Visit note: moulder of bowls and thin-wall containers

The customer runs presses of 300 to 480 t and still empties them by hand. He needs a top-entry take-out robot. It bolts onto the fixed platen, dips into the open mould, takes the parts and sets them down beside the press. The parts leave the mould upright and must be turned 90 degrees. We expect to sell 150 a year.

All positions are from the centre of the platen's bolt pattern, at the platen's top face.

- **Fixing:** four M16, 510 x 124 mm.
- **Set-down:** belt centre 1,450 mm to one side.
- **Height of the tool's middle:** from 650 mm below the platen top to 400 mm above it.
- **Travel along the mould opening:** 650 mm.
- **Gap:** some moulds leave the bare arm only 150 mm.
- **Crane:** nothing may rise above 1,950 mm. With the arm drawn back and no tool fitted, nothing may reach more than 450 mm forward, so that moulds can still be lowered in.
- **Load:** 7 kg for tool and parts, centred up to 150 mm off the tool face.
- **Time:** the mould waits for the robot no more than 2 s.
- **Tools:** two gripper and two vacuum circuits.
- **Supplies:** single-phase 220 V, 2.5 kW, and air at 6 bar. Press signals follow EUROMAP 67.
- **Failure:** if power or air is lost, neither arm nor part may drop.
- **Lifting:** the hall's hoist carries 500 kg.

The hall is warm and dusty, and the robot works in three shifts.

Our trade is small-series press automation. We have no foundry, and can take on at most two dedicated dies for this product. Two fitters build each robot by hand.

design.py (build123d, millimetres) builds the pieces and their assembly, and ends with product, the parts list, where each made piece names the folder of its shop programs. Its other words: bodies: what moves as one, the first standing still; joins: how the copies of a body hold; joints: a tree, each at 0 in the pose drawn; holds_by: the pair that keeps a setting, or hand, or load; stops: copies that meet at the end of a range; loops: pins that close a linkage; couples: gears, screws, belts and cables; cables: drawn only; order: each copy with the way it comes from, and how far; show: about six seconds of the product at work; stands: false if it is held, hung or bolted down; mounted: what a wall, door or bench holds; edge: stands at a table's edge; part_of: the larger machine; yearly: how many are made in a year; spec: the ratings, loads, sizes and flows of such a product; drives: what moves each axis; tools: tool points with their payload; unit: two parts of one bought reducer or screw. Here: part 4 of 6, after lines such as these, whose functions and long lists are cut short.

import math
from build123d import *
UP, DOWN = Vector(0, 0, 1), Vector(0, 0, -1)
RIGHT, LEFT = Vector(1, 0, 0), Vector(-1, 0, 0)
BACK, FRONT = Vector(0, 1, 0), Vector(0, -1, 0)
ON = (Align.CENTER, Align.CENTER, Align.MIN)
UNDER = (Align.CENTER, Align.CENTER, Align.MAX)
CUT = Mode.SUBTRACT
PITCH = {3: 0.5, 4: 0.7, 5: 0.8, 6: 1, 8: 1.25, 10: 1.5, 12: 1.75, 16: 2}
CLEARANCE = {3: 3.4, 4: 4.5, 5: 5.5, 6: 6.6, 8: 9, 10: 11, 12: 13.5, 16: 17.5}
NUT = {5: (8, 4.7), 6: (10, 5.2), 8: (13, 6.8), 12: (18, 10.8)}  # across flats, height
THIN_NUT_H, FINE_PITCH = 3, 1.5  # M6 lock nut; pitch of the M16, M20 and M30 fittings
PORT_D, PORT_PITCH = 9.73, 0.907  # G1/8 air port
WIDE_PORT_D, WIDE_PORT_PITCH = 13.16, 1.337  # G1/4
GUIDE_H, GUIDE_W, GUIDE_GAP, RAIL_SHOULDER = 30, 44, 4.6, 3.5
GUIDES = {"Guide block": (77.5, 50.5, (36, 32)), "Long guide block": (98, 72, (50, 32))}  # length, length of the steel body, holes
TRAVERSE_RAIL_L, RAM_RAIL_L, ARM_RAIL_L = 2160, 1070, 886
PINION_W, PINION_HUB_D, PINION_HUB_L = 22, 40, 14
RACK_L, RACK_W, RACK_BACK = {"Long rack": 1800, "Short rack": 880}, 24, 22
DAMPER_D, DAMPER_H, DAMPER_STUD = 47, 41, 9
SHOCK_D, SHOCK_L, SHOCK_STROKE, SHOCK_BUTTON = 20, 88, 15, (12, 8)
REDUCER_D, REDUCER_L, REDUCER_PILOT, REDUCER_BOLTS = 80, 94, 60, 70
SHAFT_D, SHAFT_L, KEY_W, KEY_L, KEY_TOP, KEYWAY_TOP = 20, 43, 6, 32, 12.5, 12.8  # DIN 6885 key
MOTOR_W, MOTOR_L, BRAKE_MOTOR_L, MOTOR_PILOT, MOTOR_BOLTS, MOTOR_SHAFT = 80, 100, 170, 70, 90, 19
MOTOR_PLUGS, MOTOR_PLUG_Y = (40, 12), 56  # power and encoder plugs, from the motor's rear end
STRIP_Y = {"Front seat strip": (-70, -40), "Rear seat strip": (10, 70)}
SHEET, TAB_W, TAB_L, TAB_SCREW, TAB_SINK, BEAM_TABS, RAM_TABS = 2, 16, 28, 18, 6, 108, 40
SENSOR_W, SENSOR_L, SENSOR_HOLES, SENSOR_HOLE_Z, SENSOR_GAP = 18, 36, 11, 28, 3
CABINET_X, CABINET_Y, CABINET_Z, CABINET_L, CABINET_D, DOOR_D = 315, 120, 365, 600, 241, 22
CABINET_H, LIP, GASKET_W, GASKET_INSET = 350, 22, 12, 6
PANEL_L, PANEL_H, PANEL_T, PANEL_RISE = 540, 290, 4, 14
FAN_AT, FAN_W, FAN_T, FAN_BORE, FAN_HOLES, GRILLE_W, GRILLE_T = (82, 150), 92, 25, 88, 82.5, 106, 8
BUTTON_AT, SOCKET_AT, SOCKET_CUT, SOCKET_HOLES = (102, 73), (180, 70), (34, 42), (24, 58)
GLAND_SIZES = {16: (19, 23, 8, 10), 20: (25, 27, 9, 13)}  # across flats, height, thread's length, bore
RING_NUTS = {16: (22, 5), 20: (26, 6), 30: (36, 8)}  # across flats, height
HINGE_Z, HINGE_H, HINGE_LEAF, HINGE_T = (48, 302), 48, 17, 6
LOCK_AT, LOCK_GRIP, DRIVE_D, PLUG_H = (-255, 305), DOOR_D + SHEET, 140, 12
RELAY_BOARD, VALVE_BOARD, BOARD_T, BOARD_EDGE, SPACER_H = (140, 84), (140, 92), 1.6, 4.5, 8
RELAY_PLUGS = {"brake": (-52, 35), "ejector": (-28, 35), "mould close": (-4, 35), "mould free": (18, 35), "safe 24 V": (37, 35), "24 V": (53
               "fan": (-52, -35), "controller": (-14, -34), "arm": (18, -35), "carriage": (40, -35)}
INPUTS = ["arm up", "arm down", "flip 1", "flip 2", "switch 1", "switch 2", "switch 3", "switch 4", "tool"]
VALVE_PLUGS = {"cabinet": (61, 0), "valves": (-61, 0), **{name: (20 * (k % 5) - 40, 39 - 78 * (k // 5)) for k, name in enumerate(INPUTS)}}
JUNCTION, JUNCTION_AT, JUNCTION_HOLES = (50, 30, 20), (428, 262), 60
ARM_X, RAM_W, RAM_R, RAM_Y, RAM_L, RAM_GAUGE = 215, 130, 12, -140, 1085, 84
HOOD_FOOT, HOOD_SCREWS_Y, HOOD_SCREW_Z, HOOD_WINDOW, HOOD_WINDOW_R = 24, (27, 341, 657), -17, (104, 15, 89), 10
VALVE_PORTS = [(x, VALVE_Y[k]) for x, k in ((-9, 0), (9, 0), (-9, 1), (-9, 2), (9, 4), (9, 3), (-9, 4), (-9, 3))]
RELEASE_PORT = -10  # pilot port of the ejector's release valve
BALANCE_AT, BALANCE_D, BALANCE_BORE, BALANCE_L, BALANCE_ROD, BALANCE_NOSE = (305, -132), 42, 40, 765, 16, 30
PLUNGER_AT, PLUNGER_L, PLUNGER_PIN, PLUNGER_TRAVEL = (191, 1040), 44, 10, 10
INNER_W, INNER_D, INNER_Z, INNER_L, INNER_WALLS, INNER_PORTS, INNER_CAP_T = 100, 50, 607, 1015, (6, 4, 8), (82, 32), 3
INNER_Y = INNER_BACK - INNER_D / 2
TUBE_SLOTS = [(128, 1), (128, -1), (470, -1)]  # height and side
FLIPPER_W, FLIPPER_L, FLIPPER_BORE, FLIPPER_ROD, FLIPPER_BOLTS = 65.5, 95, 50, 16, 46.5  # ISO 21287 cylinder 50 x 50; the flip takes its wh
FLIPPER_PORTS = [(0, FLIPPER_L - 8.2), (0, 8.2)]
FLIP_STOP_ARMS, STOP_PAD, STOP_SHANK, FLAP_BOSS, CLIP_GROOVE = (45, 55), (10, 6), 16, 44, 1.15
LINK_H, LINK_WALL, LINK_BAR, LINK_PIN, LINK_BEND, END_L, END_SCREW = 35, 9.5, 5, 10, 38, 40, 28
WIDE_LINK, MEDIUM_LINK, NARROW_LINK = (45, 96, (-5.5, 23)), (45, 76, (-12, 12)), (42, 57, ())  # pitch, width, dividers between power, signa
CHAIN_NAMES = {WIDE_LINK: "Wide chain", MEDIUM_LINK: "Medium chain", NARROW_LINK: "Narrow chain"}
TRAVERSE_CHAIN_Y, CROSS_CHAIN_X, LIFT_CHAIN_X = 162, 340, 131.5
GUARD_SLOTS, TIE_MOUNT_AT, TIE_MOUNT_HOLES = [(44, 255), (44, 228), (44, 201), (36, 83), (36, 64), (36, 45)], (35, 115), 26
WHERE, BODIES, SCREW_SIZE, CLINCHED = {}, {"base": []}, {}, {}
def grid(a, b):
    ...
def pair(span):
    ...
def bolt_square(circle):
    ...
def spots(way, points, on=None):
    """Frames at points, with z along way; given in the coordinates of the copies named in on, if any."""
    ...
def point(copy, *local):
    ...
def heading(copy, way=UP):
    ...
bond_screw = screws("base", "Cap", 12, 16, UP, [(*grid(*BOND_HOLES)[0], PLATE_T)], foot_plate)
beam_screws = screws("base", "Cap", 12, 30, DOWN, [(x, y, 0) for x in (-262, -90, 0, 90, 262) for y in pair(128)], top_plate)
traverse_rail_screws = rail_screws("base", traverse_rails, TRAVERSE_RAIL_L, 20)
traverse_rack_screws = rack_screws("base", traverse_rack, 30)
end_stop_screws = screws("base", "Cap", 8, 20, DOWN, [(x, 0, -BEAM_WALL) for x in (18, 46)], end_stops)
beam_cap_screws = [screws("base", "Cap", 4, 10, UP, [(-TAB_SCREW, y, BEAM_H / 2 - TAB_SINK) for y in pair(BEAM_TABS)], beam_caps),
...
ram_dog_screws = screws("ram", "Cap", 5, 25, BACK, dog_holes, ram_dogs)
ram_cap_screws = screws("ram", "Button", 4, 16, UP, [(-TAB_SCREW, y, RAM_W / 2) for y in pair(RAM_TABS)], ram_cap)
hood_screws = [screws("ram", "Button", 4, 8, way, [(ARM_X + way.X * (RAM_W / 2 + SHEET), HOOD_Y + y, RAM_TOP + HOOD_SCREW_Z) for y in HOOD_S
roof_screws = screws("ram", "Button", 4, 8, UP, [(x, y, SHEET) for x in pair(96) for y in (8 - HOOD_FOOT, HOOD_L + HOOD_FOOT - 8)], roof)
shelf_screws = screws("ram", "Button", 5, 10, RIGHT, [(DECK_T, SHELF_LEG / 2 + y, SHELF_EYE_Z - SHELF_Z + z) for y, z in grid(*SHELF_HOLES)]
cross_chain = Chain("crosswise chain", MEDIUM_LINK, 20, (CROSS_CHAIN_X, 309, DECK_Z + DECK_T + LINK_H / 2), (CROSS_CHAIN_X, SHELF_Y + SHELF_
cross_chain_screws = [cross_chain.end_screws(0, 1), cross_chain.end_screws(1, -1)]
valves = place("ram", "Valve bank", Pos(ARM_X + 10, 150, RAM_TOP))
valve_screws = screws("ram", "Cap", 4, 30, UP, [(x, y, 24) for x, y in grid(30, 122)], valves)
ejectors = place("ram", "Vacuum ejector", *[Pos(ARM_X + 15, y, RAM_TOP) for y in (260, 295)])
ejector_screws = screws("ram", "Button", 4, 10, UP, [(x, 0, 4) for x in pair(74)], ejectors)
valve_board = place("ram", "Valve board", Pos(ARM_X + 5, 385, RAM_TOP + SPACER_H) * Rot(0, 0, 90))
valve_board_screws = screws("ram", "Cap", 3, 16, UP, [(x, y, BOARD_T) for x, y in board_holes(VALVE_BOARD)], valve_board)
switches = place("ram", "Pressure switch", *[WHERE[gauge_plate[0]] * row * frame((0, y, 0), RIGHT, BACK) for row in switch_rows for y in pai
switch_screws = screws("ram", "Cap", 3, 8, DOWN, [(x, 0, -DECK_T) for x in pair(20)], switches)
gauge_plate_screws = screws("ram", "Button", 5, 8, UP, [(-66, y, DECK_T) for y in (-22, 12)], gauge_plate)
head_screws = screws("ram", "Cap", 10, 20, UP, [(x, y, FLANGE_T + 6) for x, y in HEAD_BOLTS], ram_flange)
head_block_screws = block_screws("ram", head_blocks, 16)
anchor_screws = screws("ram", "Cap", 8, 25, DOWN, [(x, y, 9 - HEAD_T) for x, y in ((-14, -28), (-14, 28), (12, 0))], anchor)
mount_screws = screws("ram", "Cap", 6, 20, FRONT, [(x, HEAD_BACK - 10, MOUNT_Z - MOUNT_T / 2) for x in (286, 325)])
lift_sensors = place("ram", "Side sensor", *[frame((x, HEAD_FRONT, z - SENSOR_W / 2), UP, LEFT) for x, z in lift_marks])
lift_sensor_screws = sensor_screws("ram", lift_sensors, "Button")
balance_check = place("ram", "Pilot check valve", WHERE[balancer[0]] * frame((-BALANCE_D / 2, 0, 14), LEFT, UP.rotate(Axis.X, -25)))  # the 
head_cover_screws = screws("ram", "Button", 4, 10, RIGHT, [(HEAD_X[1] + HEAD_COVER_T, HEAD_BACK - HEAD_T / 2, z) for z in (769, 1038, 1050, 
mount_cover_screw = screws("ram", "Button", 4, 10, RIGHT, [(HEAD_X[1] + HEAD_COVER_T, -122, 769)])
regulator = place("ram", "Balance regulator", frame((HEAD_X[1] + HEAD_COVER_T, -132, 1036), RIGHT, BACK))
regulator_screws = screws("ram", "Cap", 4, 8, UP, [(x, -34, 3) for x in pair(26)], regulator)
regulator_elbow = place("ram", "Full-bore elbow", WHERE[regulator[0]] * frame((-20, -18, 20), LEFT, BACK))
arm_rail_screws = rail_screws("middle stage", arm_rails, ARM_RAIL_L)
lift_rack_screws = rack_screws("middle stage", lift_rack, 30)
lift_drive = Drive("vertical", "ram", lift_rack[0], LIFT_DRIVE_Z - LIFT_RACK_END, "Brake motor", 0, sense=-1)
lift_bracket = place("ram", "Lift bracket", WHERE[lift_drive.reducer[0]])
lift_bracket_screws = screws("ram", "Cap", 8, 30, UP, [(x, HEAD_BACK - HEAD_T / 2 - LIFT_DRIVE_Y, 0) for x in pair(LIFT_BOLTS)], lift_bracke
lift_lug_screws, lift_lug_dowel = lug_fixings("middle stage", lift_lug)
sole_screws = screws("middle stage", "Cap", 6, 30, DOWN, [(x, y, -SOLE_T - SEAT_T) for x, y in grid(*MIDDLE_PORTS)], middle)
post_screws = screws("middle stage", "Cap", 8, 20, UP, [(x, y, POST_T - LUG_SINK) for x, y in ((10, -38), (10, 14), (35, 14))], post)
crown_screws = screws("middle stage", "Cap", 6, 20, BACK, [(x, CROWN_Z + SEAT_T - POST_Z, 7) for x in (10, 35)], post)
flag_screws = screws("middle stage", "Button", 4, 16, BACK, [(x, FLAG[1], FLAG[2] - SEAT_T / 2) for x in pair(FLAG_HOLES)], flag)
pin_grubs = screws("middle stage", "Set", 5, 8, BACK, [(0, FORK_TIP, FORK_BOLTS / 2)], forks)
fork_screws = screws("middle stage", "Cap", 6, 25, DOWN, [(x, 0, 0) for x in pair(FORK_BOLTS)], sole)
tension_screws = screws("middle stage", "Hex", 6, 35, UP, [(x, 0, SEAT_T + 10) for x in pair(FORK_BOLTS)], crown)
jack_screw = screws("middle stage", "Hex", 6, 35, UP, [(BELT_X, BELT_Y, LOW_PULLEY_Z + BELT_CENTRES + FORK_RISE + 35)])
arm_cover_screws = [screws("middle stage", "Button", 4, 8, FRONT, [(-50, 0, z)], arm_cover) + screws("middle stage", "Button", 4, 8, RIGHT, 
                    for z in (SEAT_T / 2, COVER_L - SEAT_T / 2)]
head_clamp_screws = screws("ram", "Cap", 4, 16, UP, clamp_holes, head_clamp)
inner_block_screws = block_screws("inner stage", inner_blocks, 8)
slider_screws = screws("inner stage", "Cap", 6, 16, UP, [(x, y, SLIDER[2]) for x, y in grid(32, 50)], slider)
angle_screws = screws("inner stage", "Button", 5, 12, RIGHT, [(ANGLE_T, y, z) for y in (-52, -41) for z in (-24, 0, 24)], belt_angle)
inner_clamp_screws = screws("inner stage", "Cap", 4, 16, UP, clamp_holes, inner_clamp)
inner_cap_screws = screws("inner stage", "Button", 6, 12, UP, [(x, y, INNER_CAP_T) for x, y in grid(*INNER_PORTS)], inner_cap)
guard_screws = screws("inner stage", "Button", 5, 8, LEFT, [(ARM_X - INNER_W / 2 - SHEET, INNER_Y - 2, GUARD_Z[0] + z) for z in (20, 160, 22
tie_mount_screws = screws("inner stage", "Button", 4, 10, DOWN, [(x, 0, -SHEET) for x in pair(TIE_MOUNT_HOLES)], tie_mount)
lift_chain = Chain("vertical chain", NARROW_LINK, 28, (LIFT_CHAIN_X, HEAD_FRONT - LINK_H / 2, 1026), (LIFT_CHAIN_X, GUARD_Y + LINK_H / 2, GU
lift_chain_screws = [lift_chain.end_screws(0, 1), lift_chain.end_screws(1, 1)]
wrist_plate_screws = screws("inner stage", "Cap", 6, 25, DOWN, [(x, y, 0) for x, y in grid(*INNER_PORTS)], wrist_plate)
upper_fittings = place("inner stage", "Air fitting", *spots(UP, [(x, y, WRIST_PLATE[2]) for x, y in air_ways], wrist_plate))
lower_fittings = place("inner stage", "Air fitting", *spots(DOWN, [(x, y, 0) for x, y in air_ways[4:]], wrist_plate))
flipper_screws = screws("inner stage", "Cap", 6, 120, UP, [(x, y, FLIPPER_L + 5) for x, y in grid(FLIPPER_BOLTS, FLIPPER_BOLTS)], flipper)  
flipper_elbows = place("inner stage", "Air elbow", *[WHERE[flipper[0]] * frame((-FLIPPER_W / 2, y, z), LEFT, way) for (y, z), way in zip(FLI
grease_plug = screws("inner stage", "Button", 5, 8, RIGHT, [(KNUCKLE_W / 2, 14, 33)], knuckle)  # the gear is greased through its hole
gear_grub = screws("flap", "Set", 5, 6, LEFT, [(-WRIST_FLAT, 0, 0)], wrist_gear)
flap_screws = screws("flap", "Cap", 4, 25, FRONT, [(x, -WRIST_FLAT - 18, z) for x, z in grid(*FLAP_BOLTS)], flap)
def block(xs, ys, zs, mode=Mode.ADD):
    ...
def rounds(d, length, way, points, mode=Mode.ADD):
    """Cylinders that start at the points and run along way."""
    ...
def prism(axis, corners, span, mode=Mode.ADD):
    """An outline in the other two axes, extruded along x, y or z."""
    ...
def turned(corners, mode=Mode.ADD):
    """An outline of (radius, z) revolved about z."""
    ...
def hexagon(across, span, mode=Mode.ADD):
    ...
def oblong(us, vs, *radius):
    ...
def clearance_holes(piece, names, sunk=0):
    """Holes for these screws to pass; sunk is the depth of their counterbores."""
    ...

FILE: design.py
def make_oil_elbow():
    with BuildPart() as part:
        Cylinder(3, 5, align=UNDER)
        Box(10, 10, 13, align=ON)
        rounds(8, 18, RIGHT, [(0, 0, 8)])
        rounds(3, 19, RIGHT, [(-1, 0, 8)], CUT)
        rounds(2, 13, UP, [(0, 0, -5)], CUT)
    return part.part


# ---------------------------------------------------------------- bought: electrics and cabinet fittings


def make_proximity_sensor():
    with BuildPart() as part:
        prism("z", oblong(pair(SENSOR_W), (0, SENSOR_W), 1), (0, SENSOR_L))
        clearance_holes(traverse_sensors, traverse_sensor_screws[:2])
    return part.part


def make_junction_box():
    with BuildPart() as part:
        Box(JUNCTION_HOLES + 10, 16, SHEET, align=ON)
        prism("z", oblong(pair(JUNCTION[0]), pair(JUNCTION[1]), 3), (0, JUNCTION[2]))
        clearance_holes(junction, junction_screws)
    return part.part


def make_tool_socket():
    with BuildPart() as part:
        Cylinder(8, 15, align=UNDER)
        hexagon(18, (0, 4))
        turned([(6, 4), (7.5, 4), (7.5, 14), (6, 14)])  # M12, A-coded, IEC 61076-2-101
        Cylinder(4, 13, align=ON)
    return part.part


def panel_unit(width, depth, fins=0, plugs=()):
    """A case 160 high on a back plate with two ears, with cooling slots down one side and plugs (x, y, length) in front."""
    with BuildPart() as part:
        Box(min(width, 40), 184, 2, align=ON)
        Box(width, 160, depth, align=ON)
        for k in range(fins):
            block((-width / 2, 8 - width / 2), pair(160), (10 + 10 * k, 16 + 10 * k), CUT)
        for x, y, length in plugs:
            block((x - 6, x + 6), (y - length / 2, y + length / 2), (depth, depth + PLUG_H))
        rounds(CLEARANCE[4], 2, UP, [(0, y, 0) for y in pair(172)], CUT)
    return part.part


def make_servo_drive():
    return panel_unit(55, DRIVE_D, fins=8, plugs=[(-12, 50, 36), (-12, -5, 36), (-12, -55, 16), (12, 50, 24), (12, -5, 24), (12, -55, 24)])


def make_motion_controller():
    return panel_unit(100, 45, plugs=[(x, y, 44) for x in pair(70) for y in (-52, 0, 52)])


def make_braking_resistor():
    return panel_unit(30, 40, fins=3)


def make_power_supply():
    return panel_unit(97, 30, plugs=[(x, 72, 12) for x in (-28, -14, 0, 14, 28)])


def make_mains_filter():
    with BuildPart() as part:
        Box(104, 30, 2, align=ON)
        Box(78, 52, 40, align=ON)
        clearance_holes(mains_filter, filter_screws)
    return part.part


def make_din_rail():
    half = [(13.5, 0), (13.5, 6.5), (17.5, 6.5), (17.5, 7.5), (12.5, 7.5), (12.5, 1)]  # EN 60715 top hat, 35 x 7.5
    with BuildPart() as part:
        prism("x", half + [(-y, z) for y, z in half[::-1]], pair(230))
        clearance_holes(din_rail, din_screws)
    return part.part


def din_module(width, height, depth, ways):
    """A module that clips over the rail's lips, with a row of terminal screws on each shoulder."""
    half = [(17.5, 0), (17.5, -1), (17, -1), (17.5, -4), (height / 2, -4), (height / 2, depth - 16), (22, depth - 16), (22, depth)]
    with BuildPart() as part:
        prism("x", half + [(-y, z) for y, z in half[::-1]], pair(width))
        rounds(4, 4, DOWN, [((k + 0.5) * width / ways - width / 2, y, depth - 16) for k in range(ways) for y in pair(height - 10)], CUT)
    return part.part


def make_safety_relay():
    return din_module(45, 88, 110, 6)


def make_contactor():
    return din_module(45, 78, 86, 4)


def make_circuit_breaker():
    return din_module(36, 82, 70, 2)


def make_terminal_block():
    return din_module(74, 64, 42, 12)


def make_earth_lug():
    with BuildPart() as part:
        Cylinder(5, 1, align=ON)
        block((0, 10), pair(5), (0, 1))
        block((8, 18), pair(5), (0, 5))
        Hole(5.3 / 2)
    return part.part


def make_fan():
    with BuildPart() as part:
        with BuildSketch():
            RectangleRounded(FAN_W, FAN_W, 5)
            Circle(FAN_BORE / 2, mode=CUT)
        extrude(amount=FAN_T)
        Cylinder(18, FAN_T - 2, align=ON)
        with PolarLocations(0, 2, angular_range=180):
            Box(FAN_W - 2, 4, 3, align=ON)
        with Locations((0, 0, 13)):
            with PolarLocations(28, 7):
                Box(26, 20, 1.2, rotation=(40, 0, 0))
        clearance_holes(fan, fan_screws, sunk=2)
    return part.part


def make_filter_grille():
    with BuildPart() as part:
        prism("z", oblong(pair(GRILLE_W), pair(GRILLE_W), 3), (0, GRILLE_T))
        with GridLocations(0, 8, 1, 12):  # louvres
            Box(70, 4, GRILLE_T, align=ON, mode=CUT)
            with Locations((0, 0, GRILLE_T)):
                Box(GRILLE_W - 8, 4, 1.5, align=UNDER, mode=CUT)
        rounds(4, 6, UP, [(x, y, 0) for x, y in grid(FAN_HOLES, FAN_HOLES)], CUT)
    return part.part


def make_stop_button():
    with BuildPart() as part:
        turned([(0, -12), (11, -12), (11, 0), (14, 0), (14, 4), (10, 4), (10, 8), (15, 8), (15, 20, 4), (0, 20)])
    return part.part


def make_stop_button_contacts():
    with BuildPart() as part:
        Cylinder(14.5, 12, align=UNDER)
        block(pair(22), pair(38), (-42, -12))
        Cylinder(11, 10.5, align=UNDER, mode=CUT)
    return part.part


def make_main_switch():
    with BuildPart() as part:
        turned([(0, -12), (11, -12), (11, 0), (30, 0), (30, 12, 2), (0, 12)])
        prism("z", oblong(pair(14), pair(56), 4), (12, 32))
        rounds(8, 14, RIGHT, [(-7, 16, 22)], CUT)  # for a padlock
    return part.part


def make_main_switch_contacts():
    with BuildPart() as part:
        Cylinder(14.5, 12, align=UNDER)
        block(pair(44), pair(54), (-60, -12))
        Cylinder(11, 10.5, align=UNDER, mode=CUT)
    return part.part


def make_panel_socket():
    w, h = SOCKET_CUT
    with BuildPart() as part:
        prism("z", oblong(pair(w + 12), pair(h + 26), 3), (0, 3))
        prism("z", oblong(pair(w - 1), pair(h - 1), 3), (-20, 14))
        prism("z", oblong(pair(w - 7), pair(h - 7), 2), (4, 14), CUT)
        with Locations((0, 0, 4)), GridLocations(6, 5, 4, 6):
            Cylinder(0.8, 7, align=ON)
        clearance_holes(socket, socket_screws)
    return part.part


def make_cable_gland(d):
    across, height, shank, bore = GLAND_SIZES[d]
    with BuildPart() as part:
        turned([(0, -shank), (d / 2, -shank), (d / 2, height - 6), (d / 2 + 1, height - 6), (d / 2 + 1, height, 3), (0, height)])
        hexagon(across, (0, 5))
        hexagon(across, (8, height - 6))
        Hole(bore / 2)
    return part.part


def make_ring_nut(d):
    with BuildPart() as part:
        hexagon(RING_NUTS[d][0], (-RING_NUTS[d][1], 0))
        Hole(d / 2)
    return part.part


def make_door_gasket():
    with BuildPart() as part:
        with BuildSketch():
            RectangleRounded(CABINET_L - 2 * GASKET_INSET, CABINET_H - 2 * GASKET_INSET, GASKET_W + 2)
            offset(amount=-GASKET_W, mode=CUT)
        extrude(amount=DOOR_D - SHEET + 0.5)
    return part.part


def make_cone_grommet():
    with BuildPart() as part:
        turned([(0, 20), (1.5, 20), (4, 10), (8, 8), (13, 2), (13, 0), (10, 0), (10, -SHEET), (11, -SHEET), (9.5, -SHEET - 3), (8, -SHEET - 3), (8, 3), (0, 9)])
    return part.part


def make_window_grommet():
    width, height = HOOD_WINDOW[0], HOOD_WINDOW[2] - HOOD_WINDOW[1]
    with BuildPart() as part:
        for lip, span, mode in ((3, (SHEET, SHEET + 1.5), Mode.ADD), (0, (0, SHEET), Mode.ADD), (0.8, (-1.5, 0), Mode.ADD), (-1.5, (-1.5, SHEET + 1.5), CUT)):
            prism("z", oblong(pair(width + 2 * lip), pair(height + 2 * lip), HOOD_WINDOW_R + lip), span, mode)
    return part.part


def hinge_leaf(side):
    """Half of a cabinet hinge: the frame's leaf (side -1) holds the pin, the door's (1) turns on it."""
    third = HINGE_H / 3
    with BuildPart() as part:
        block((-HINGE_T, 0), (side * 0.5, side * HINGE_LEAF), pair(HINGE_H))
        Cylinder(5, HINGE_H)
        if side < 0:
            Cylinder(5.2, third + 0.2, mode=CUT)
            Cylinder(2.5, HINGE_H)
        else:
            rounds(10.4, third, UP, [(0, 0, third / 2), (0, 0, -HINGE_H / 2)], CUT)
            Hole(2.55)
        with Locations(*spots(RIGHT, [(0, side * 11, z) for z in pair(30)])):
            CounterBoreHole(CLEARANCE[4] / 2, 4.1, 3)
    return part.part


def make_hinge_frame_leaf():
    return hinge_leaf(-1)


def make_hinge_door_leaf():
    return hinge_leaf(1)


def make_lock_housing():
    with BuildPart() as part:
        turned([(4.05, 0.1 - LOCK_GRIP), (8, 0.1 - LOCK_GRIP), (8, 0), (12, 0), (10, 4), (6.5, 4), (6.5, -2), (4.05, -2)])
    return part.part


def make_lock_plug():
    with BuildPart() as part:
        turned([(0, -LOCK_GRIP), (4, -LOCK_GRIP), (4, -1.95), (6.3, -1.95), (6.3, 4), (0, 4)])
        block(pair(5.5), pair(5.5), (-LOCK_GRIP - 2.8, -LOCK_GRIP))
        block(pair(14), pair(2), (1, 4), CUT)
        rounds(4, 11, UP, [(0, 0, -LOCK_GRIP - 3)], CUT)
    return part.part


def make_lock_cam():
    with BuildPart() as part:
        prism("z", oblong((-8, 36), pair(16), 5), (-3, 0))
        block(pair(5.5), pair(5.5), (-3, 0), CUT)
        for side in (-1, 1):  # ramps that draw the door home
            prism("x", [(side * 2, 0), (side * 8, 0), (side * 8, -1.5)], (14, 36), CUT)
    return part.part


# ---------------------------------------------------------------- materials and finishes

WHITE, BLUE, BLACK = "#f0f0f0 paint", "#4a94d8 paint", "black paint"
BLACK_ALU, BLACKENED = "#1e1e20 anodised", "blackened steel"
STEEL, S355, DC01, ALU, EXTRUDED, C45 = "mild steel S235", "structural steel S355", "steel DC01", "aluminium 6061-T6", "aluminium 6063-T6", "steel C45"
MADE = [
    (STEEL, WHITE, ["Foot plate", "Column", "Pedestal web", "Top plate", "Traverse beam", *STRIP_Y, "Cabinet hanger", "Ram tube", "Ram flange", "Switch bracket"]),
    (DC01, WHITE, ["Chain tray", "Cabinet shell", "Cabinet gland end", "Cabinet vent end", "Cabinet jamb", "Cabinet door", "Hood roof"]),
    (DC01, BLUE, ["Beam end plate", "Ram end plate", "Chain shoe", "Hood side", "Hood far side", "Head cover", "Arm cover", "Chain guard"]),
    (STEEL, BLUE, ["Chain deck", "Chain shelf"]),
    (STEEL, BLACK, ["Stage cap"]),
    (S355, BLACK, ["Tray bracket"]),
    (S355, BLUE, ["Sensor upright"]),
    (STEEL, BLACKENED, ["End stop", "Sensor dog", "Zone cam", "Stop lug", "Sole plate"]),
    ("galvanised steel DX51D", "zinc steel", ["Mounting panel"]),
    (C45, BLACKENED, ["Wrist gear"]),
    (C45, "steel", ["Wrist rack"]),
    ("stainless steel 303", "stainless steel", ["Pulley pin", "Wrist pin"]),
    (ALU, BLACK_ALU, ["Carriage plate", "Motor plate", "Drive bracket", "Lift bracket", "Buffer block", "Head plate", "Belt anchor", "Cylinder mount", "Belt angle", "Wrist plate", "Wrist body", "Tool flap"]),
    (ALU, "aluminium", ["Slide plate", "Crown post", "Crown plate", "Pulley fork", "Belt pulley", "Bearing spacer"]),
    (EXTRUDED, "aluminium", ["Middle stage", "Inner stage"]),
    ("FR4", "green plastic", ["Relay board", "Valve board"]),
    (STEEL, BLACKENED, ["Sensor flag"]),
    (S355, BLUE, ["Limit upright"]),
]


def unit(name, material, finish, grams, *threads):
    return {"bought": name, "material": material, "finish": finish, "grams": grams, **({"threads": sum(threads, [])} if threads else {})}


def thread(d, length, way, points=((0, 0, 0),), pitch=None, male=False):
    return [{"male": male, "d": d, "pitch": pitch or PITCH[d], "from": Vector(p), "to": Vector(p) + way * length} for p in points]


def rail_unit(length):
    return unit(f"profile rail 20, {length} long", "bearing steel", "ground steel", round(2.21 * length))


def guide_unit(name, sold, grams):
    return {name: unit(f"profile rail carriage 20 with grease nipple, caged balls, {sold}", "bearing steel", "ground steel", grams, thread(5, 6, DOWN, [(x, y, GUIDE_H) for x, y in grid(*GUIDES[name][2])]))}


def chain_units(size, grams):
    sold = f"cable drag chain 25 x {size[1] - 2 * LINK_WALL:g}, pitch {size[0]}"
    return {f"{CHAIN_NAMES[size]} {end}": unit(f"{sold}, {what}", "PA6-GF30", "#2b2b2d plastic", grams) for end, what in (("link", "link"), ("foot", "fixed end"), ("head", "moving end"))}


def gland_units(d, grips, grams):
    sold = f"black nylon gland M{d} for cables of {grips} mm, IP54"
    return {f"Cable gland M{d}": unit(sold, "PA6", "black plastic", grams, thread(d, GLAND_SIZES[d][2], DOWN, pitch=FINE_PITCH, male=True)),
            f"Cable gland nut M{d}": unit(sold, "PA6", "black plastic", grams / 5, thread(d, RING_NUTS[d][1], DOWN, pitch=FINE_PITCH))}


SCREW_NORM = {"Cap": "ISO4762", "Button": "ISO7380", "Hex": "ISO4017", "Set": "ISO4026"}
REDUCER = "planetary gearbox reducer 80, 5:1, 3 arcmin, 50 N m, sealed"
SERVO = "AC servo motor 750 W 220 V 4.5 A, 2.39 N m, 3000 rpm, 17-bit absolute encoder"
BRAKE_SERVO = "AC servo motor 1000 W 220 V 6.2 A, 3.18 N m, 3000 rpm, 17-bit absolute encoder, 24 V spring-applied brake 5 N m"  # 1070 N at the rack: twice the arm with its load
BALANCER = "round air cylinder 40 x 650, port G1/4, 630 N pull at 6 bar"
FLIPPER = "ISO 21287 compact air cylinder, bore 50, stroke 50, self-adjusting air cushions 2.8 J, round sensor grooves, rod tapped M10"
WRIST_BALLS = "flanged ball bearing F6901-2RS 12 x 24 x 6"
E_STOP = "low-profile emergency stop switch, 22 mm hole, pull release, 4 NC, 24 V"
HINGE, LOCK = "cabinet hinge 48 x 34, 180 degrees, zinc die-cast", "cam lock 16 x 24, slotted, cam 36"
ISOLATOR = "rotary main switch, two poles, 25 A 250 V, padlockable, 22 mm hole, shrouded terminals"
SHOCK = "hydraulic safety shock absorber M20 x 1.5, stroke 15, 150 J in an emergency stop"
PLUNGER = "index plunger M16 x 1.5, long body, pin 10, travel 10, with rest position"
PRESSURE = "digital pressure and vacuum switch 30 x 30, 24 V 1 W"
NIPPLE = thread(PORT_D, 5.5, DOWN, pitch=PORT_PITCH, male=True)
BOUGHT = {
    **{name: {"bought": f"{SCREW_NORM[style]} M{d}x{length}", "finish": "stainless steel" if (style, d) == ("Button", 4) or style == "Hex" else BLACKENED}
       for name, (style, d, length) in SCREW_SIZE.items()},
    **{f"Nut M{d}": {"bought": f"ISO4032 M{d}"} for d in NUT},
    "Thin nut M6": {"bought": "ISO4035 M6"},
    "Dowel": {"bought": "ISO2338 8x20"},
    "Rack dowel": {"bought": "ISO2338 6x32"},
    "Retaining clip": {"bought": "DIN6799 9"},
    "Panel standoff": {"bought": f"STANDOFF M5x{PANEL_RISE}"},
    "Clinch nut": {"bought": "CLINCH M4"},
    "Earth stud": {"bought": "STUD M5x10"},
    "Tray stud": {"bought": "STUD M5x16"},
    "Pulley bearing inner": {"bought": "BEARING 6001"},
    "Pulley bearing outer": {"bought": "BEARING 6001"},
    "Wrist bearing inner": unit(WRIST_BALLS, "bearing steel", "ground steel", 4),
    "Wrist bearing outer": unit(WRIST_BALLS, "bearing steel", "ground steel", 9),
    "Shim ring": unit("precision spacer washer 12 x 17 x 1", "steel", "steel", 1),
    "Shaft key": unit("parallel key DIN6885 A 6 x 6 x 32, steel C45", "steel", "steel", 9),
    "Board spacer": unit("spacer sleeve 3.2 x 6 x 8, nylon", "PA6", "white plastic", 0.2),
    "Tie mount": unit("cable tie mount 38 x 12 with two M4 inserts", "PA6", "black plastic", 5, thread(4, 10, UP, [(x, 0, 0) for x in pair(TIE_MOUNT_HOLES)])),
    "Profile damper": unit("co-polyester profile damper 47 x 41 between steel plates, stroke 20, 182 J, stud M8", "TPE", "black rubber", 140, thread(8, DAMPER_STUD, DOWN, male=True)),
    "Shock absorber": unit(SHOCK, "steel", BLACKENED, 110, thread(SHOCK_D, 57, UP, pitch=FINE_PITCH, male=True)),
    "Shock absorber rod": unit(SHOCK, "steel", "chrome", 14),
    "Padded stop screw": unit("stop screw M6 x 16, 10 across flats, with a polyurethane pad 10 x 3", "steel", "zinc steel", 6, thread(6, STOP_SHANK, DOWN, male=True)),
    "Index plunger": unit(PLUNGER, "steel", BLACKENED, 60, thread(16, PLUNGER_L, DOWN, pitch=FINE_PITCH, male=True)),
    "Index plunger pin": unit(PLUNGER, "steel", "black plastic", 40),
    "Traverse rail": rail_unit(TRAVERSE_RAIL_L),
    "Ram rail": rail_unit(RAM_RAIL_L),
    "Arm rail": rail_unit(ARM_RAIL_L),
    **guide_unit("Guide block", "standard, 22.3 kN", 340),
    **guide_unit("Long guide block", "long, 28.1 kN", 460),
    **{name: unit(f"hardened and ground helical rack, module 2, 24 x 24, quality 6, {length} long", "steel", BLACKENED, round(4.05 * length)) for name, length in RACK_L.items()},
    "Pinion": unit("hardened and ground helical pinion, module 2, 22 teeth, quality 6, bore 20 H7 with keyway", "steel", "steel", 340, thread(6, PINION_HUB_D / 2 - KEYWAY_TOP, RIGHT, [(KEYWAY_TOP, 0, PINION_W + PINION_HUB_L / 2)])),
    "Reducer": unit(REDUCER, "aluminium", "aluminium", 1350, thread(6, 12, UP, [(x, y, 0) for x, y in bolt_square(REDUCER_BOLTS)]),
                    thread(5, 12, DOWN, [(x, y, REDUCER_L) for x, y in bolt_square(MOTOR_BOLTS)])),
    "Reducer output": unit(REDUCER, "steel", "steel", 650),
    "Reducer sun": unit(REDUCER, "steel", "steel", 220),
    "Servo motor": unit(SERVO, "aluminium", "#262628 paint", 1750),
    "Servo motor rotor": unit(SERVO, "steel", "steel", 800),
    "Brake motor": unit(BRAKE_SERVO, "aluminium", "#262628 paint", 2500),
    "Brake motor rotor": unit(BRAKE_SERVO, "steel", "steel", 800),
    "Doubling belt": {**unit("timing belt AT5, 25 wide, endless, 1860 long, polyurethane with unbroken steel cords", "rubber", "black rubber", 155), "flexible": True},
    "Belt clamp": unit("toothed clamp plate for a 25 mm AT5 belt, 13 teeth", "aluminium", "aluminium", 60),
    **chain_units(WIDE_LINK, 58),
    **chain_units(MEDIUM_LINK, 52),
    **chain_units(NARROW_LINK, 42),
    "Balance cylinder": unit(BALANCER, "aluminium", "aluminium", 1000, thread(BALANCE_NOSE, 26, DOWN, pitch=FINE_PITCH, male=True), thread(WIDE_PORT_D, 11, RIGHT, [(-BALANCE_D / 2, 0, 14)], WIDE_PORT_PITCH)),
    "Nose nut": unit("cylinder mounting nut M30 x 1.5, 36 across flats, 8 high", "steel", "zinc steel", 26, thread(BALANCE_NOSE, RING_NUTS[BALANCE_NOSE][1], DOWN, pitch=FINE_PITCH)),
    "Balance cylinder rod": unit(BALANCER, "steel", "chrome", 980, thread(12, 50, UP, [(0, 0, -36)], male=True)),
    "Flip cylinder": unit(FLIPPER, "aluminium", "aluminium", 680, thread(PORT_D, 6, RIGHT, [(-FLIPPER_W / 2, y, z) for y, z in FLIPPER_PORTS], PORT_PITCH)),
    "Flip cylinder rod": unit(FLIPPER, "steel", "chrome", 200, thread(10, 16, UP)),
    "Reed switch": unit("reed switch for a 4 mm round groove, 24 V, with clamp screw", "PA6", "black plastic", 3),
    "Air fitting": unit("long all-metal push-in connector G1/8 for 6 mm tube, 10 bar", "brass", "nickel", 12, NIPPLE),
    "Air elbow": unit("push-in elbow with flow control G1/8, 6 mm tube, swivelling, 10 bar", "PBT", "black plastic", 16, NIPPLE),
    "Full-bore elbow": unit("full-bore push-in elbow G1/8 for 8 mm tube, 6 mm passage, swivelling, 10 bar", "PBT", "black plastic", 14, NIPPLE),
    "Pilot check valve": unit("pilot-operated check valve G1/4 with manual release, swivelling, 8 mm tube, 4 mm pilot, 700 NL/min, 10 bar", "brass", "nickel", 60, thread(WIDE_PORT_D, 6.5, DOWN, pitch=WIDE_PORT_PITCH, male=True)),
    "Branch fitting": unit("push-in Y branch G1/8, two 6 mm tubes, swivelling, 10 bar", "PBT", "black plastic", 18, NIPPLE),
    "Tube plug": unit("blanking plug for a 6 mm push-in fitting", "PP", "#d0202e plastic", 1),
    "Balance regulator": unit("high-relief precision air regulator G1/8 with gauge, 0.05 to 0.8 MPa, 700 NL/min each way", "aluminium", "#e4e1d6 paint", 260, thread(PORT_D, 8, RIGHT, [(-20, -18, 20)], PORT_PITCH)),
    "Filter regulator": unit("air filter regulator G3/8 with padlockable shut-off and exhaust valve, gauge, bracket and 12 mm push-in fittings, 2000 NL/min", "aluminium", "#e4e1d6 paint", 680),
    "Valve bank": unit("manifold of five detented double-solenoid 5/2 air valves, double pilot check under each of the first three, 12 mm inlet, silencers, 24 V DC 1 W", "aluminium", "aluminium", 1250),
    "Vacuum ejector": unit("vacuum ejector, 1.5 mm nozzle, with silencer, vacuum check valve and air-piloted release valve", "aluminium", BLACK_ALU, 95),
    "Pressure switch": unit(PRESSURE, "PBT", "#ecebe4 plastic", 40, thread(3, 6, UP, [(x, 0, 0) for x in pair(20)])),
    "Pressure switch display": unit(PRESSURE, "PC", "black plastic", 1),
    "Oil distributor": unit("oil distributor with a filling nipple and three metered outlets", "aluminium", "#c8202a paint", 30),
    "Oil elbow": unit("oil line elbow M6, 4 mm tube", "brass", "brass", 12, thread(6, 5, DOWN, male=True)),
    "Proximity sensor": unit("inductive proximity sensor 18 x 18 x 36, 5 mm, PNP, 24 V", "PBT", "#d9d9d4 plastic", 25),
    "Side sensor": unit("inductive proximity sensor 18 x 18 x 36, side-sensing, 5 mm, PNP, 24 V", "PBT", "#d9d9d4 plastic", 25),
    "Junction box": unit("sensor junction box, six keyed M8 ports, 24 V", "PBT", "black plastic", 45),
    "Tool socket": unit("four-pole M12 sensor socket for an M16 x 1.5 hole, 24 V", "brass", "nickel", 18, thread(16, 15, DOWN, pitch=FINE_PITCH, male=True)),
    "Servo drive": unit("AC servo drive for motors to 1 kW, single-phase 220 V, 23 A peak, built-in braking resistor, dynamic brake, two-channel safe torque off", "PC-ABS V0", "light grey plastic", 1300),
    "Motion controller": unit("three-axis robot motion controller 24 V 12 W with press interface", "steel", "dark grey paint", 750),
    "Braking resistor": unit("braking resistor 50 ohm, aluminium-housed", "aluminium", "aluminium", 350),
    "Power supply": unit("switch-mode power supply with mounting ears, 220 V to 24 V, 6.5 A", "aluminium", "aluminium", 480),
    "Mains filter": unit("mains EMC filter 250 V 20 A", "steel", "zinc steel", 300),
    "DIN rail": unit("DIN rail 35 x 7.5, 230 long", "steel", "zinc steel", 80),
    "Safety relay": unit("two-channel safety relay 24 V with feedback loop, three instant contacts and four delayed by 0.5 s, DIN rail clip", "PA6", "yellow plastic", 340),
    "Contactor": unit("contactor 25 A with mirror contact, 24 V coil, DIN rail clip", "PA6", "dark grey plastic", 400),

    "Circuit breaker": unit("two-pole circuit breaker C20, DIN rail clip", "PA6", "white plastic", 220),
    "Terminal block": unit("terminal block, 12 ways with earth, 4 mm2 32 A, DIN rail clip", "PA6", "grey plastic", 140),
    "Earth lug": unit("ring terminal M5, 2.5 mm2, for the earth wire", "copper", "tin", 2),
    "Fan": unit("axial fan 92 x 92 x 25, 24 V 3 W, 87 m3/h", "PBT", "black plastic", 85),
    "Filter grille": unit("louvred fan filter grille 106 x 106 with G3 filter mat", "ABS", "#dededa plastic", 60, thread(4, 6, UP, [(x, y, 0) for x, y in grid(FAN_HOLES, FAN_HOLES)])),
    "Stop button": unit(E_STOP, "PA6", "#c0182e plastic", 23, thread(22, 12, DOWN, pitch=1.5, male=True)),
    "Stop button contacts": unit(E_STOP, "PA6", "grey plastic", 32, thread(22, 10.5, DOWN, pitch=1.5)),
    "Main switch": unit(ISOLATOR, "PA6", "#c0182e plastic", 45, thread(22, 12, DOWN, pitch=1.5, male=True)),
    "Main switch contacts": unit(ISOLATOR, "PA6", "grey plastic", 110, thread(22, 10.5, DOWN, pitch=1.5)),
    "Pendant socket": unit("keyed 24-pole panel socket for the teach pendant, 24 V", "zinc", "zinc steel", 70),
    "Press socket": unit("keyed 32-pole panel socket for the lead to the press, EUROMAP 67 signals, 24 V", "zinc", "zinc steel", 70),
    **gland_units(16, "4.5 to 10", 6),
    **gland_units(20, "7 to 13", 10),
    "Door gasket": unit("self-adhesive hollow door gasket 12 x 26, pressed to 20", "rubber EPDM", "black rubber", 190),
    "Cone grommet": unit("blind cone grommet for a 20 mm hole, 2 mm panel", "rubber", "black rubber", 4),
    "Window grommet": unit("oblong cable grommet for a 104 x 74 cut-out, 2 mm panel", "rubber", "black rubber", 9),
    "Hinge frame leaf": unit(HINGE, "zinc", BLACK, 40),
    "Hinge door leaf": unit(HINGE, "zinc", BLACK, 30),
    "Lock housing": unit(LOCK, "zinc", "chrome", 28, thread(16, 20, DOWN, pitch=1.5, male=True)),
    "Lock nut": unit(LOCK, "steel", "zinc steel", 8, thread(16, 5, DOWN, pitch=1.5)),
    "Lock plug": unit(LOCK, "zinc", "chrome", 12, thread(4, 10.8, UP, [(0, 0, -LOCK_GRIP - 2.8)])),
    "Lock cam": unit(LOCK, "steel", "zinc steel", 16),
}

# ---------------------------------------------------------------- cables and tubes

CABLES = []
SHEATH, GREY_LEAD, RED_TUBE, BLUE_TUBE, OIL_TUBE = "black rubber", "grey plastic", "#d01828 plastic", "#1f5fd0 plastic", "#b5d0a8 plastic"


def route(body, radius, *corners):
    """Straight runs through the corners, joined by bends of this radius."""
    points = [Vector(p) for p in corners]
    ways = [(b - a).normalized() for a, b in zip(points, points[1:])]
    through = [[body, points[0], ways[0]]]
    for corner, before, after in zip(points[1:], ways, ways[1:]):
        lead = radius * math.tan(math.radians(before.get_angle(after)) / 2)
        through += [[body, corner - before * lead, before], [body, corner + after * lead, after]]
    return through + [[body, points[-1], ways[-1]]]


def carried(chain, across, inward=0):
    """One lane of a cable chain, from its foot to its head."""
    stations = [(chain.ends[0], chain.foot[0], -END_L / 2), *[(body, link, chain.pitch / 2) for body, link in zip(chain.bodies, chain.links)], (chain.ends[1], chain.head[0], END_L / 2)]
    return [[body, point(copy, x, 0, inward) + across, heading(copy, RIGHT)] for body, copy, x in stations]


def cable(d, finish, *runs):
    through = sum(runs, [])
    CABLES.append({"d": d, "finish": finish, "through": through[:1] + [b for a, b in zip(through, through[1:]) if (b[1] - a[1]).length > 0.5]})


def patch(d, finish, a, b, level):
    """A wire in the cabinet, from one terminal out toward the door, across and in to another."""
    cable(d, finish, route("base", 3.2 * d, a, (a.X, level, a.Z), (b.X, level, b.Z), b))


def tie(body, centre, axis, radius):
    """A cable tie round a bundle."""
    hoop = Plane(centre, z_dir=axis)
    cable(1.6, SHEATH, [[body, hoop.origin + hoop.x_dir.rotate(Axis((0, 0, 0), axis), turn) * radius, hoop.y_dir.rotate(Axis((0, 0, 0), axis), turn)] for turn in range(0, 361, 90)])


def to_socket(d, finish, start, level, copy, x, y):
    """A wire in the cabinet from a terminal to the back of a panel socket."""
    end, behind = point(copy, x, y, -20), point(copy, x, y, -42)
    cable(d, finish, route("base", 3.2 * d, start, (start.X, level, start.Z), (behind.X, level, behind.Z), behind, end))


def safety_terminal(k, row):
    return point(safety_relay[0], 7.5 * (k - 2.5), 39 * row, 92)


def drive_plug(k, x, y):
    return point(servo_drives[k], x, y, DRIVE_D + PLUG_H)


def motor_plug(drive, k, side):
    """The mouth of the power (0) or encoder (1) plug, which looks along the motor's x (side 1) or against it."""
    length = BRAKE_MOTOR_L if drive is lift_drive else MOTOR_L
    return point(drive.motor[0], side * (14, 10)[k], MOTOR_PLUG_Y - 7, length - MOTOR_PLUGS[k])


def relay_plug(name):
    return point(relay_board[0], *RELAY_PLUGS[name], BOARD_T + 1)


def valve_plug(name):
    return point(valve_board[0], *VALVE_PLUGS[name], BOARD_T + 1)


# In the cabinet: mains, earth, 24 V, the stop circuit and the drives' bus
BROWN, EARTH, LOW_VOLTS = "#6b3f22 plastic", "#a8c020 plastic", "#203a90 plastic"
patch(6, BROWN, point(breaker[0], 9, -36, 52), point(mains_filter[0], -30, 12, 40), 306)
patch(6, BROWN, point(mains_filter[0], 30, 20, 40), point(terminals[0], -28, 27, 24), 298)
patch(6, BROWN, point(terminals[0], -15, 27, 24), point(contactor[0], 6, 34, 68), 270)
patch(6, BROWN, point(contactor[0], 6, -34, 68), drive_plug(2, -12, 60), 322)
patch(4, BROWN, point(terminals[0], -28, -27, 24), point(supply[0], -28, 72, 30 + PLUG_H), 215)
patch(3.5, EARTH, point(terminals[0], 34, -27, 24), point(panel_lug[0], 13, 0, 5), 338)
start, end = point(terminals[0], 34, 27, 24), point(stud_lugs[0], 18, 0, 2.5)
cable(3.5, EARTH, route("base", 11, start, start + BACK * 18, end + FRONT * 18, end))
start, end = point(stud_lugs[1], 18, 0, 2.5), point(beam_lug[0], 18, 0, 2.5)
cable(3.5, EARTH, route("base", 11, start, (end.X, end.Y, start.Z), end))
start, end = point(terminals[0], 28, 27, 24), point(stud_lugs[2], 18, 0, 2.5)  # its loop lets the door open fully
cable(3.5, EARTH, route("base", 11, start, (start.X, 366, start.Z), (490, 366, start.Z), (490, 366, 540), (520, 366, 540)), route("door", 11, (535, 366, 540), (end.X, 366, 540), end + DOWN * 20, end))
for k in (1, 2):
    patch(6, BROWN, drive_plug(k, -12, 42), drive_plug(k - 1, -12, 60), 322)
    patch(4, GREY_LEAD, drive_plug(k, 12, 44), drive_plug(k - 1, 12, 56), 308)
patch(4, GREY_LEAD, point(controller[0], -35, 0, 45 + PLUG_H), drive_plug(2, 12, 56), 308)
patch(4, BROWN, point(resistor[0], 4, -55, 40), drive_plug(2, 12, -55), 308)
patch(4, LOW_VOLTS, point(supply[0], 14, 72, 30 + PLUG_H), point(controller[0], 35, 52, 45 + PLUG_H), 225)
patch(4, LOW_VOLTS, point(supply[0], 28, 72, 30 + PLUG_H), relay_plug("24 V"), 282)
patch(3, LOW_VOLTS, point(supply[0], 0, 72, 30 + PLUG_H), safety_terminal(5, -1), 262)
patch(3, LOW_VOLTS, safety_terminal(4, 1), point(contactor[0], -6, 34, 68), 262)
patch(3, LOW_VOLTS, safety_terminal(4, -1), point(contactor[0], -6, -34, 68), 262)  # the mirror contact's feedback
patch(3, LOW_VOLTS, safety_terminal(0, 1), relay_plug("safe 24 V"), 262)
for k in range(3):  # safe torque off
    patch(3, LOW_VOLTS, safety_terminal(2, -1), drive_plug(k, -12, -55), 330 + 4 * k)
patch(3, GREY_LEAD, safety_terminal(3, -1), point(controller[0], 35, 0, 45 + PLUG_H), 270)
patch(5, GREY_LEAD, point(controller[0], -35, 52, 45 + PLUG_H), relay_plug("controller"), 298)
patch(3, LOW_VOLTS, relay_plug("brake"), safety_terminal(1, 1), 268)
patch(3, LOW_VOLTS, safety_terminal(2, 1), drive_plug(2, -12, 8), 302)
for finish, gap in (("red plastic", -1.25), ("black plastic", 1.25)):  # the fan's plus and minus
    start, y = relay_plug("fan") + UP * gap, 198 + gap
    cable(1.6, finish, route("base", 10, start, (start.X, y, start.Z), (560, y, 586), (602, y, 586), (602, y, 561)))
end = safety_terminal(0, -1)
cable(4, LOW_VOLTS, route("base", 13, point(stop_contacts[0], 0, 0, -42), (556, 222, 438), (556, 346, 438), (end.X, 346, 470), (end.X, 346, end.Z), end))
SIGNAL_PLUG, SENSOR_PLUG = point(controller[0], 35, -45, 45 + PLUG_H), point(controller[0], -35, -42, 45 + PLUG_H)
patch(4, LOW_VOLTS, SIGNAL_PLUG + UP * 10, relay_plug("arm"), 240)  # the cores that branch off the two plugs
patch(4, LOW_VOLTS, SENSOR_PLUG + UP * 8, relay_plug("carriage"), 215)
to_socket(5, GREY_LEAD, point(controller[0], -35, -65, 45 + PLUG_H), 340, socket[0], 0, 0)
to_socket(5, GREY_LEAD, point(controller[0], 35, -66, 45 + PLUG_H), 262, press_socket[0], 0, 12)
to_socket(4, LOW_VOLTS, safety_terminal(1, -1), 330, press_socket[0], 0, 0)
for k, name in enumerate(("mould close", "mould free", "ejector")):
    to_socket(3, GREY_LEAD, relay_plug(name), 346 + 4 * k, press_socket[0], 9, 6 * k - 14)
start, end = point(stop_contacts[0], 11, -12, -30), point(socket[0], -9, -9, -20)  # the pendant's stop lies in series with the button
cable(3, LOW_VOLTS, route("base", 10, start, (start.X - 4, end.Y, end.Z), end))
start, end = point(stop_contacts[0], 0, -12, -42), point(press_socket[0], -9, 6, -20)  # its other two contacts stop the press
cable(4, LOW_VOLTS, route("base", 13, start, (556, start.Y, start.Z), (556, end.Y, 396), (90, end.Y, 396), (60, end.Y, end.Z), end))

# The mains lead hangs from its gland until the robot is wired to the press
start, end, at = point(isolator_contacts[0], -12, 16, -60), point(isolator_contacts[0], 12, -16, -60), point(glands["mains"], 0, 0, 0)
cable(11, SHEATH, route("base", 34, (684, 258, 377), (684, 252, 470), (678, at.Y, at.Z), (566, at.Y, at.Z), (520, end.Y, 660), (150, end.Y, end.Z), end))
end = point(breaker[0], 9, 36, 52)
cable(6, BROWN, route("base", 20, start, (end.X - 50, start.Y, start.Z), (end.X, start.Y, end.Z), end))

# From the cabinet through the traverse chain. Each line: diameter, and its place across the chain and toward the bend's inside.
# Beside each cable a tenth of its diameter stays free, beside the hose a fifth.
LANES = {"traverse power": (8.5, -33.5, 0), "crosswise power": (8.5, -23.8, 0), "vertical power": (11, -12.8, 0), "traverse encoder": (6, -1, -3.5), "crosswise encoder": (6, -1, 3.5),
         "vertical encoder": (6, 6, 3.5), "sensors": (6, 6, -3.5), "signal": (11, 15.8, 0), "air": (12, 31.2, 0)}
CROSS_LANES = {"vertical power": -20.7, "vertical encoder": -6.8, "signal": 4, "air": 20.7}
LOW_RUN, SHOE_RUN, DECK_RUN, HOOD_RUN = traverse_chain.start.Z, traverse_chain.end.Z, cross_chain.start.Z, cross_chain.end.Z
TRAY_IN, SHOE_OUT, DECK_OUT, SHELF_OUT = traverse_chain.start.X - END_L, traverse_chain.end.X - END_L, cross_chain.start.Y - END_L, cross_chain.end.Y - END_L


def line(name, start, level, slack, on_carriage, on_ram=()):
    """From a plug in the cabinet through its gland, or along the slack alone, into the traverse chain; on over the carriage, or through the crosswise chain to the ram."""
    d, across, inward = LANES[name]
    r, y, low, high = 3.1 * d, TRAVERSE_CHAIN_Y + across, LOW_RUN + inward, SHOE_RUN - inward
    if name in glands:
        at = point(glands[name], 0, 0, 0)
        slack = [(start.X, level, start.Z), (568, level, at.Z), (568, at.Y, at.Z), (676, at.Y, at.Z), *slack, (850, y, low)]
    runs = route("base", r, start, *slack, (TRAY_IN, y, low)) + carried(traverse_chain, BACK * across, inward)
    if on_ram:
        x, turn = CROSS_CHAIN_X + CROSS_LANES[name], on_ram[0][1]
        cable(d, SHEATH, runs, route("carriage", r, (SHOE_OUT, y, high), (x, y, high), (x, DECK_OUT, DECK_RUN)), carried(cross_chain, RIGHT * CROSS_LANES[name]),
              route("ram", r, (x, SHELF_OUT, HOOD_RUN), (x, turn, HOOD_RUN), *on_ram))
    else:
        cable(d, SHEATH, runs, route("carriage", r, (SHOE_OUT, y, high), (on_carriage[0][0], y, high), *on_carriage))


SLACK = {"traverse power": [(684, 150, 508), (744, 140, 508), (800, 135, 600)], "traverse encoder": [(700, 240, 530), (745, 230, 530), (790, 180, 600)], "crosswise power": [(760, 215, 565)]}  # service loops
for k, lead in enumerate(("power", "encoder")):
    starts, level = [drive_plug(j, 24 * k - 12, -5) for j in range(3)], 328 - 14 * k
    end, x = motor_plug(traverse_drive, k, -1), 355 - 10 * k
    line(f"traverse {lead}", starts[0], level, SLACK[f"traverse {lead}"], [(x, end.Y, SHOE_RUN), (x, end.Y, end.Z), end])
    end, y = motor_plug(cross_drive, k, -1), 196 + 10 * k
    line(f"crosswise {lead}", starts[1], level, SLACK.get(f"crosswise {lead}", []), [(395, y, 848), (282, y, 848), (255, y, 838), (end.X, y, 838), (end.X, end.Y, 838), end])
    end, x, y, turn = motor_plug(lift_drive, k, 1), 173 + 11 * k, -52 - 12 * k, 477 - 13 * k
    line(f"vertical {lead}", starts[2], level, [], [], [(x, turn, HOOD_RUN), (x, 330, 1024), (x, y, 1024), (end.X, y, 1005), (end.X, end.Y, 985), end])
end = valve_plug("cabinet")
line("signal", SIGNAL_PLUG, 344, [], [], [(end.X, end.Y, HOOD_RUN), end])
end = point(junction[0], -16, 0, JUNCTION[2])
line("sensors", SENSOR_PLUG, 318, [], [(end.X, 190, 890), (end.X, end.Y, 890), end])
start, end, y = point(air_unit[0], 42, 30, 0), point(valves[0], -29, 50, 12), TRAVERSE_CHAIN_Y + LANES["air"][1]  # 12 x 8 tube: at 720 NL/min it loses 0.5 bar of 6
line("air", start, None, [(50, start.Y, start.Z), (50, 100, 570), (50, 100, 645), (700, 100, 645), (860, y, 650), (930, y, LOW_RUN)], [],
     [(275, 428, HOOD_RUN), (157, 428, 1085), (157, end.Y, 1090), (157, end.Y, end.Z), end])


def to_valve_board(name, level, *corners):
    end = valve_plug(name)
    return route("ram", 10, *corners, (end.X, end.Y, level), end)


def backward(run):
    return [[body, at, -way] for body, at, way in run[::-1]]


# The carriage's five sensors, to the junction box: two over the shoe, one of them first in a sleeve, three from the far side under the ram
SLEEVE_RUN = [(430, -66, 852), (466, -36, 859), (466, 50, 861), (462, 112, 884)]
cable(9, OIL_TUBE, route("carriage", 28, *SLEEVE_RUN))
for share in (0.25, 0.5, 0.75):
    a, b = Vector(SLEEVE_RUN[1]), Vector(SLEEVE_RUN[2])
    tie("carriage", a + (b - a) * share, (b - a).normalized(), 5.2)
for k, (name, corners) in enumerate(((ram_sensors[0], [(335, -30, 914), (352, -56, 872), (400, -66, 852), *SLEEVE_RUN]), (traverse_sensors[1], [(464, 96, 886)]))):
    end = point(junction[0], 4 + 12 * k, 0, JUNCTION[2])
    cable(3, GREY_LEAD, route("carriage", 10, point(name, 0, SENSOR_W / 2, SENSOR_L), *corners, (end.X, end.Y, 886), end))
for k, name in enumerate((ram_sensors[2], ram_sensors[1], traverse_sensors[0])):
    start, end, x, y = point(name, 0, SENSOR_W / 2, SENSOR_L), point(junction[0], 8 - 12 * k, -JUNCTION[1] / 2, 5), 52 - 5 * k, 216 + 5 * k
    out = start + heading(name) * 22
    cable(3, GREY_LEAD, route("carriage", 10, start, out, (x, out.Y + 25, 846), (x, y, 840), (262, y, 840), (282, y, end.Z), (end.X, y, end.Z), end))

# The head's two sensors
for k, name in enumerate(lift_sensors):
    start, x = point(name, 0, SENSOR_W / 2, SENSOR_L), 243 + 4 * k
    rise = [(start.X, start.Y, 1082)] if k else [start + UP * 10, (x, start.Y, start.Z + 30)]
    cable(3, SHEATH, to_valve_board(INPUTS[k], 1095, start, *rise, (x, start.Y, 1082), (x, -40, 1078), (x, 20, 1078), (x, 60, 1095)))

start = point(valves[0], 45, 48, 48)
cable(3, GREY_LEAD, to_valve_board("valves", start.Z, start, (start.X, valve_plug("valves").Y, start.Z)))

# Pressure switches: two watch the vacuum, one the supply and one the balancer's air
for k, name in enumerate(switches):
    lead, x = point(name, 0, 2.4, 0), 261 - 5 * k
    cable(3, GREY_LEAD, to_valve_board(f"switch {k + 1}", 1064, lead, lead - heading(name) * 25, (x, lead.Y, 1064), (x, 320, 1064)))
for k, end in enumerate([point(name, -30, 0, 18) for name in ejectors] + [point(valves[0], -29, -30, 12)]):
    tube, x, z = point(switches[k], 0, -2, 0), 186 - 6 * (k % 2), 1040 + 6 * (k // 2)
    cable(4, SHEATH, route("ram", 13, tube, tube - heading(switches[k]) * 30, (x, tube.Y, z), (x, 30, z), (end.X - 17, end.Y - 45, z), (end.X - 17, end.Y, end.Z), end))
tube, end = point(switches[3], 0, -2, 0), point(regulator[0], 28, -20, 12)
out = tube - heading(switches[3]) * 30
cable(4, SHEATH, route("ram", 13, tube, out, (out.X, end.Y, out.Z), (out.X, end.Y, end.Z), end))

# Balance air: from the manifold to the regulator, and on to the cylinder's rod side; 0.45 MPa lifts 475 N, and full speed moves 510 NL/min
start, end = point(valves[0], 0, -67, 12), point(regulator_elbow[0], 12, 0, 13)
cable(8, BLUE_TUBE, route("ram", 30, start, (start.X, 50, start.Z), (start.X, 10, 1024), (start.X, -90, 1024), (255, end.Y, 1112), (end.X, end.Y, 1112), end))
start, end = point(regulator[0], 27, -28, 20), point(balance_check[0], 12, 0, 13)
cable(8, BLUE_TUBE, route("ram", 25, start, start + DOWN * 20, (336, -90, 872), point(balance_check[0], 38, 0, 13), end))
start, end = point(valves[0], -18, -67, 12), point(balance_check[0], 0, 0, 32)  # the check valve's pilot line
cable(4, BLUE_TUBE, route("ram", 13, start, (start.X, 50, start.Z), (start.X, 10, 1020), (start.X, -85, 1016), (144, -85, 1010), (144, end.Y, 930), (144, end.Y, end.Z), end))


def down_the_arm(k):
    """From the hood's window, under the head's ear, through the vertical chain, into the inner stage and out above the wrist."""
    column, layer = k // 2 - 2, (-3.6, 3.6)[k % 2]
    x, y = LIFT_CHAIN_X + 7.2 * column, INNER_Y + layer
    side, rise = ((-1, 8), (-1, -2), (1, -4), (1, 8), (-1, -10))[k // 2]
    lane, under, run = 209 + 6.5 * column, 978.5 - layer, lift_chain.start.Y - layer
    inlet, outlet = INNER_Z + TUBE_SLOTS[2][0] + 6.5 * column, INNER_Z + TUBE_SLOTS[0][0] + rise
    return (route("ram", 19, (lane, 0, 1074 + layer), (lane, -35, 1074 + layer), (lane, -85 + layer, 1150), (x, -105 + layer, 1085), (x, -105 + layer, under), (x, run, under), (x, run, 1002))
            + carried(lift_chain, RIGHT * (x - LIFT_CHAIN_X), layer)
            + route("inner stage", 20, (x, lift_chain.end.Y + layer, 1225), (x, lift_chain.end.Y + layer, 1200), (x, y, 1140), (x, y, inlet), (ARM_X + side * (18 + rise), y, inlet),
                    (ARM_X + side * (18 + rise), y, outlet + 30 - rise), (ARM_X + side * 47, y, outlet)))


# Six air lines to the wrist: both sides of the flip cylinder, and two gripper and two vacuum circuits for the tooling
TIE_Z = 700
PORTS = [point(valves[0], *at, 62) for at in VALVE_PORTS[:4]] + [point(name, -20, 0, 44) for name in ejectors]
for k, (start, fitting) in enumerate(zip(PORTS, (4, 5, 1, 2, 0, 3))):
    arm, end = down_the_arm(2 + k), point(upper_fittings[fitting], 0, 0, 16)
    window, mouth = arm[0][1], arm[-1][1]
    out = mouth + arm[-1][2] * 15
    tied = [(out.X, out.Y, TIE_Z - 16)] * (fitting < 4)
    cable(6, RED_TUBE if tied else BLUE_TUBE, route("ram", 19, start, (start.X, start.Y, 1082 + 7 * (k % 2)), (window.X, 40, window.Z), window), arm,
          route("inner stage", 20, mouth, out, *tied, end + UP * 24, end)[1:])
tie("inner stage", (ARM_X + 58, INNER_Y, TIE_Z), UP, 7.2)
for k, name in enumerate(ejectors):
    start, end = point(valves[0], *VALVE_PORTS[4 + k], 62), point(name, 0, 0, 44)
    cable(6, BLUE_TUBE, route("ram", 19, start, (start.X, start.Y, 1080 + 8 * k), (end.X, end.Y, 1080 + 8 * k), end))
    start, end = point(valves[0], *VALVE_PORTS[6 + k], 62), point(name, RELEASE_PORT, 0, 44)  # switched over, the same valve opens the release valve, which vents the cups
    cable(4, BLUE_TUBE, route("ram", 13, start, (start.X, start.Y, 1071 + 4.5 * k), (end.X, end.Y, 1071 + 4.5 * k), end))
start, end = point(lower_fittings[1], 0, 0, 16), point(flipper_elbows[0], 12, 0, 13)
cable(6, BLUE_TUBE, route("inner stage", 19, start, start + DOWN * 52, point(flipper_elbows[0], 62, 0, 13), end))
start, end = point(lower_fittings[0], 0, 0, 16), point(flipper_elbows[1], 12, 0, 13)
cable(6, BLUE_TUBE, route("inner stage", 19, start, start + DOWN * 16, (end.X, start.Y - 16, end.Z), end))
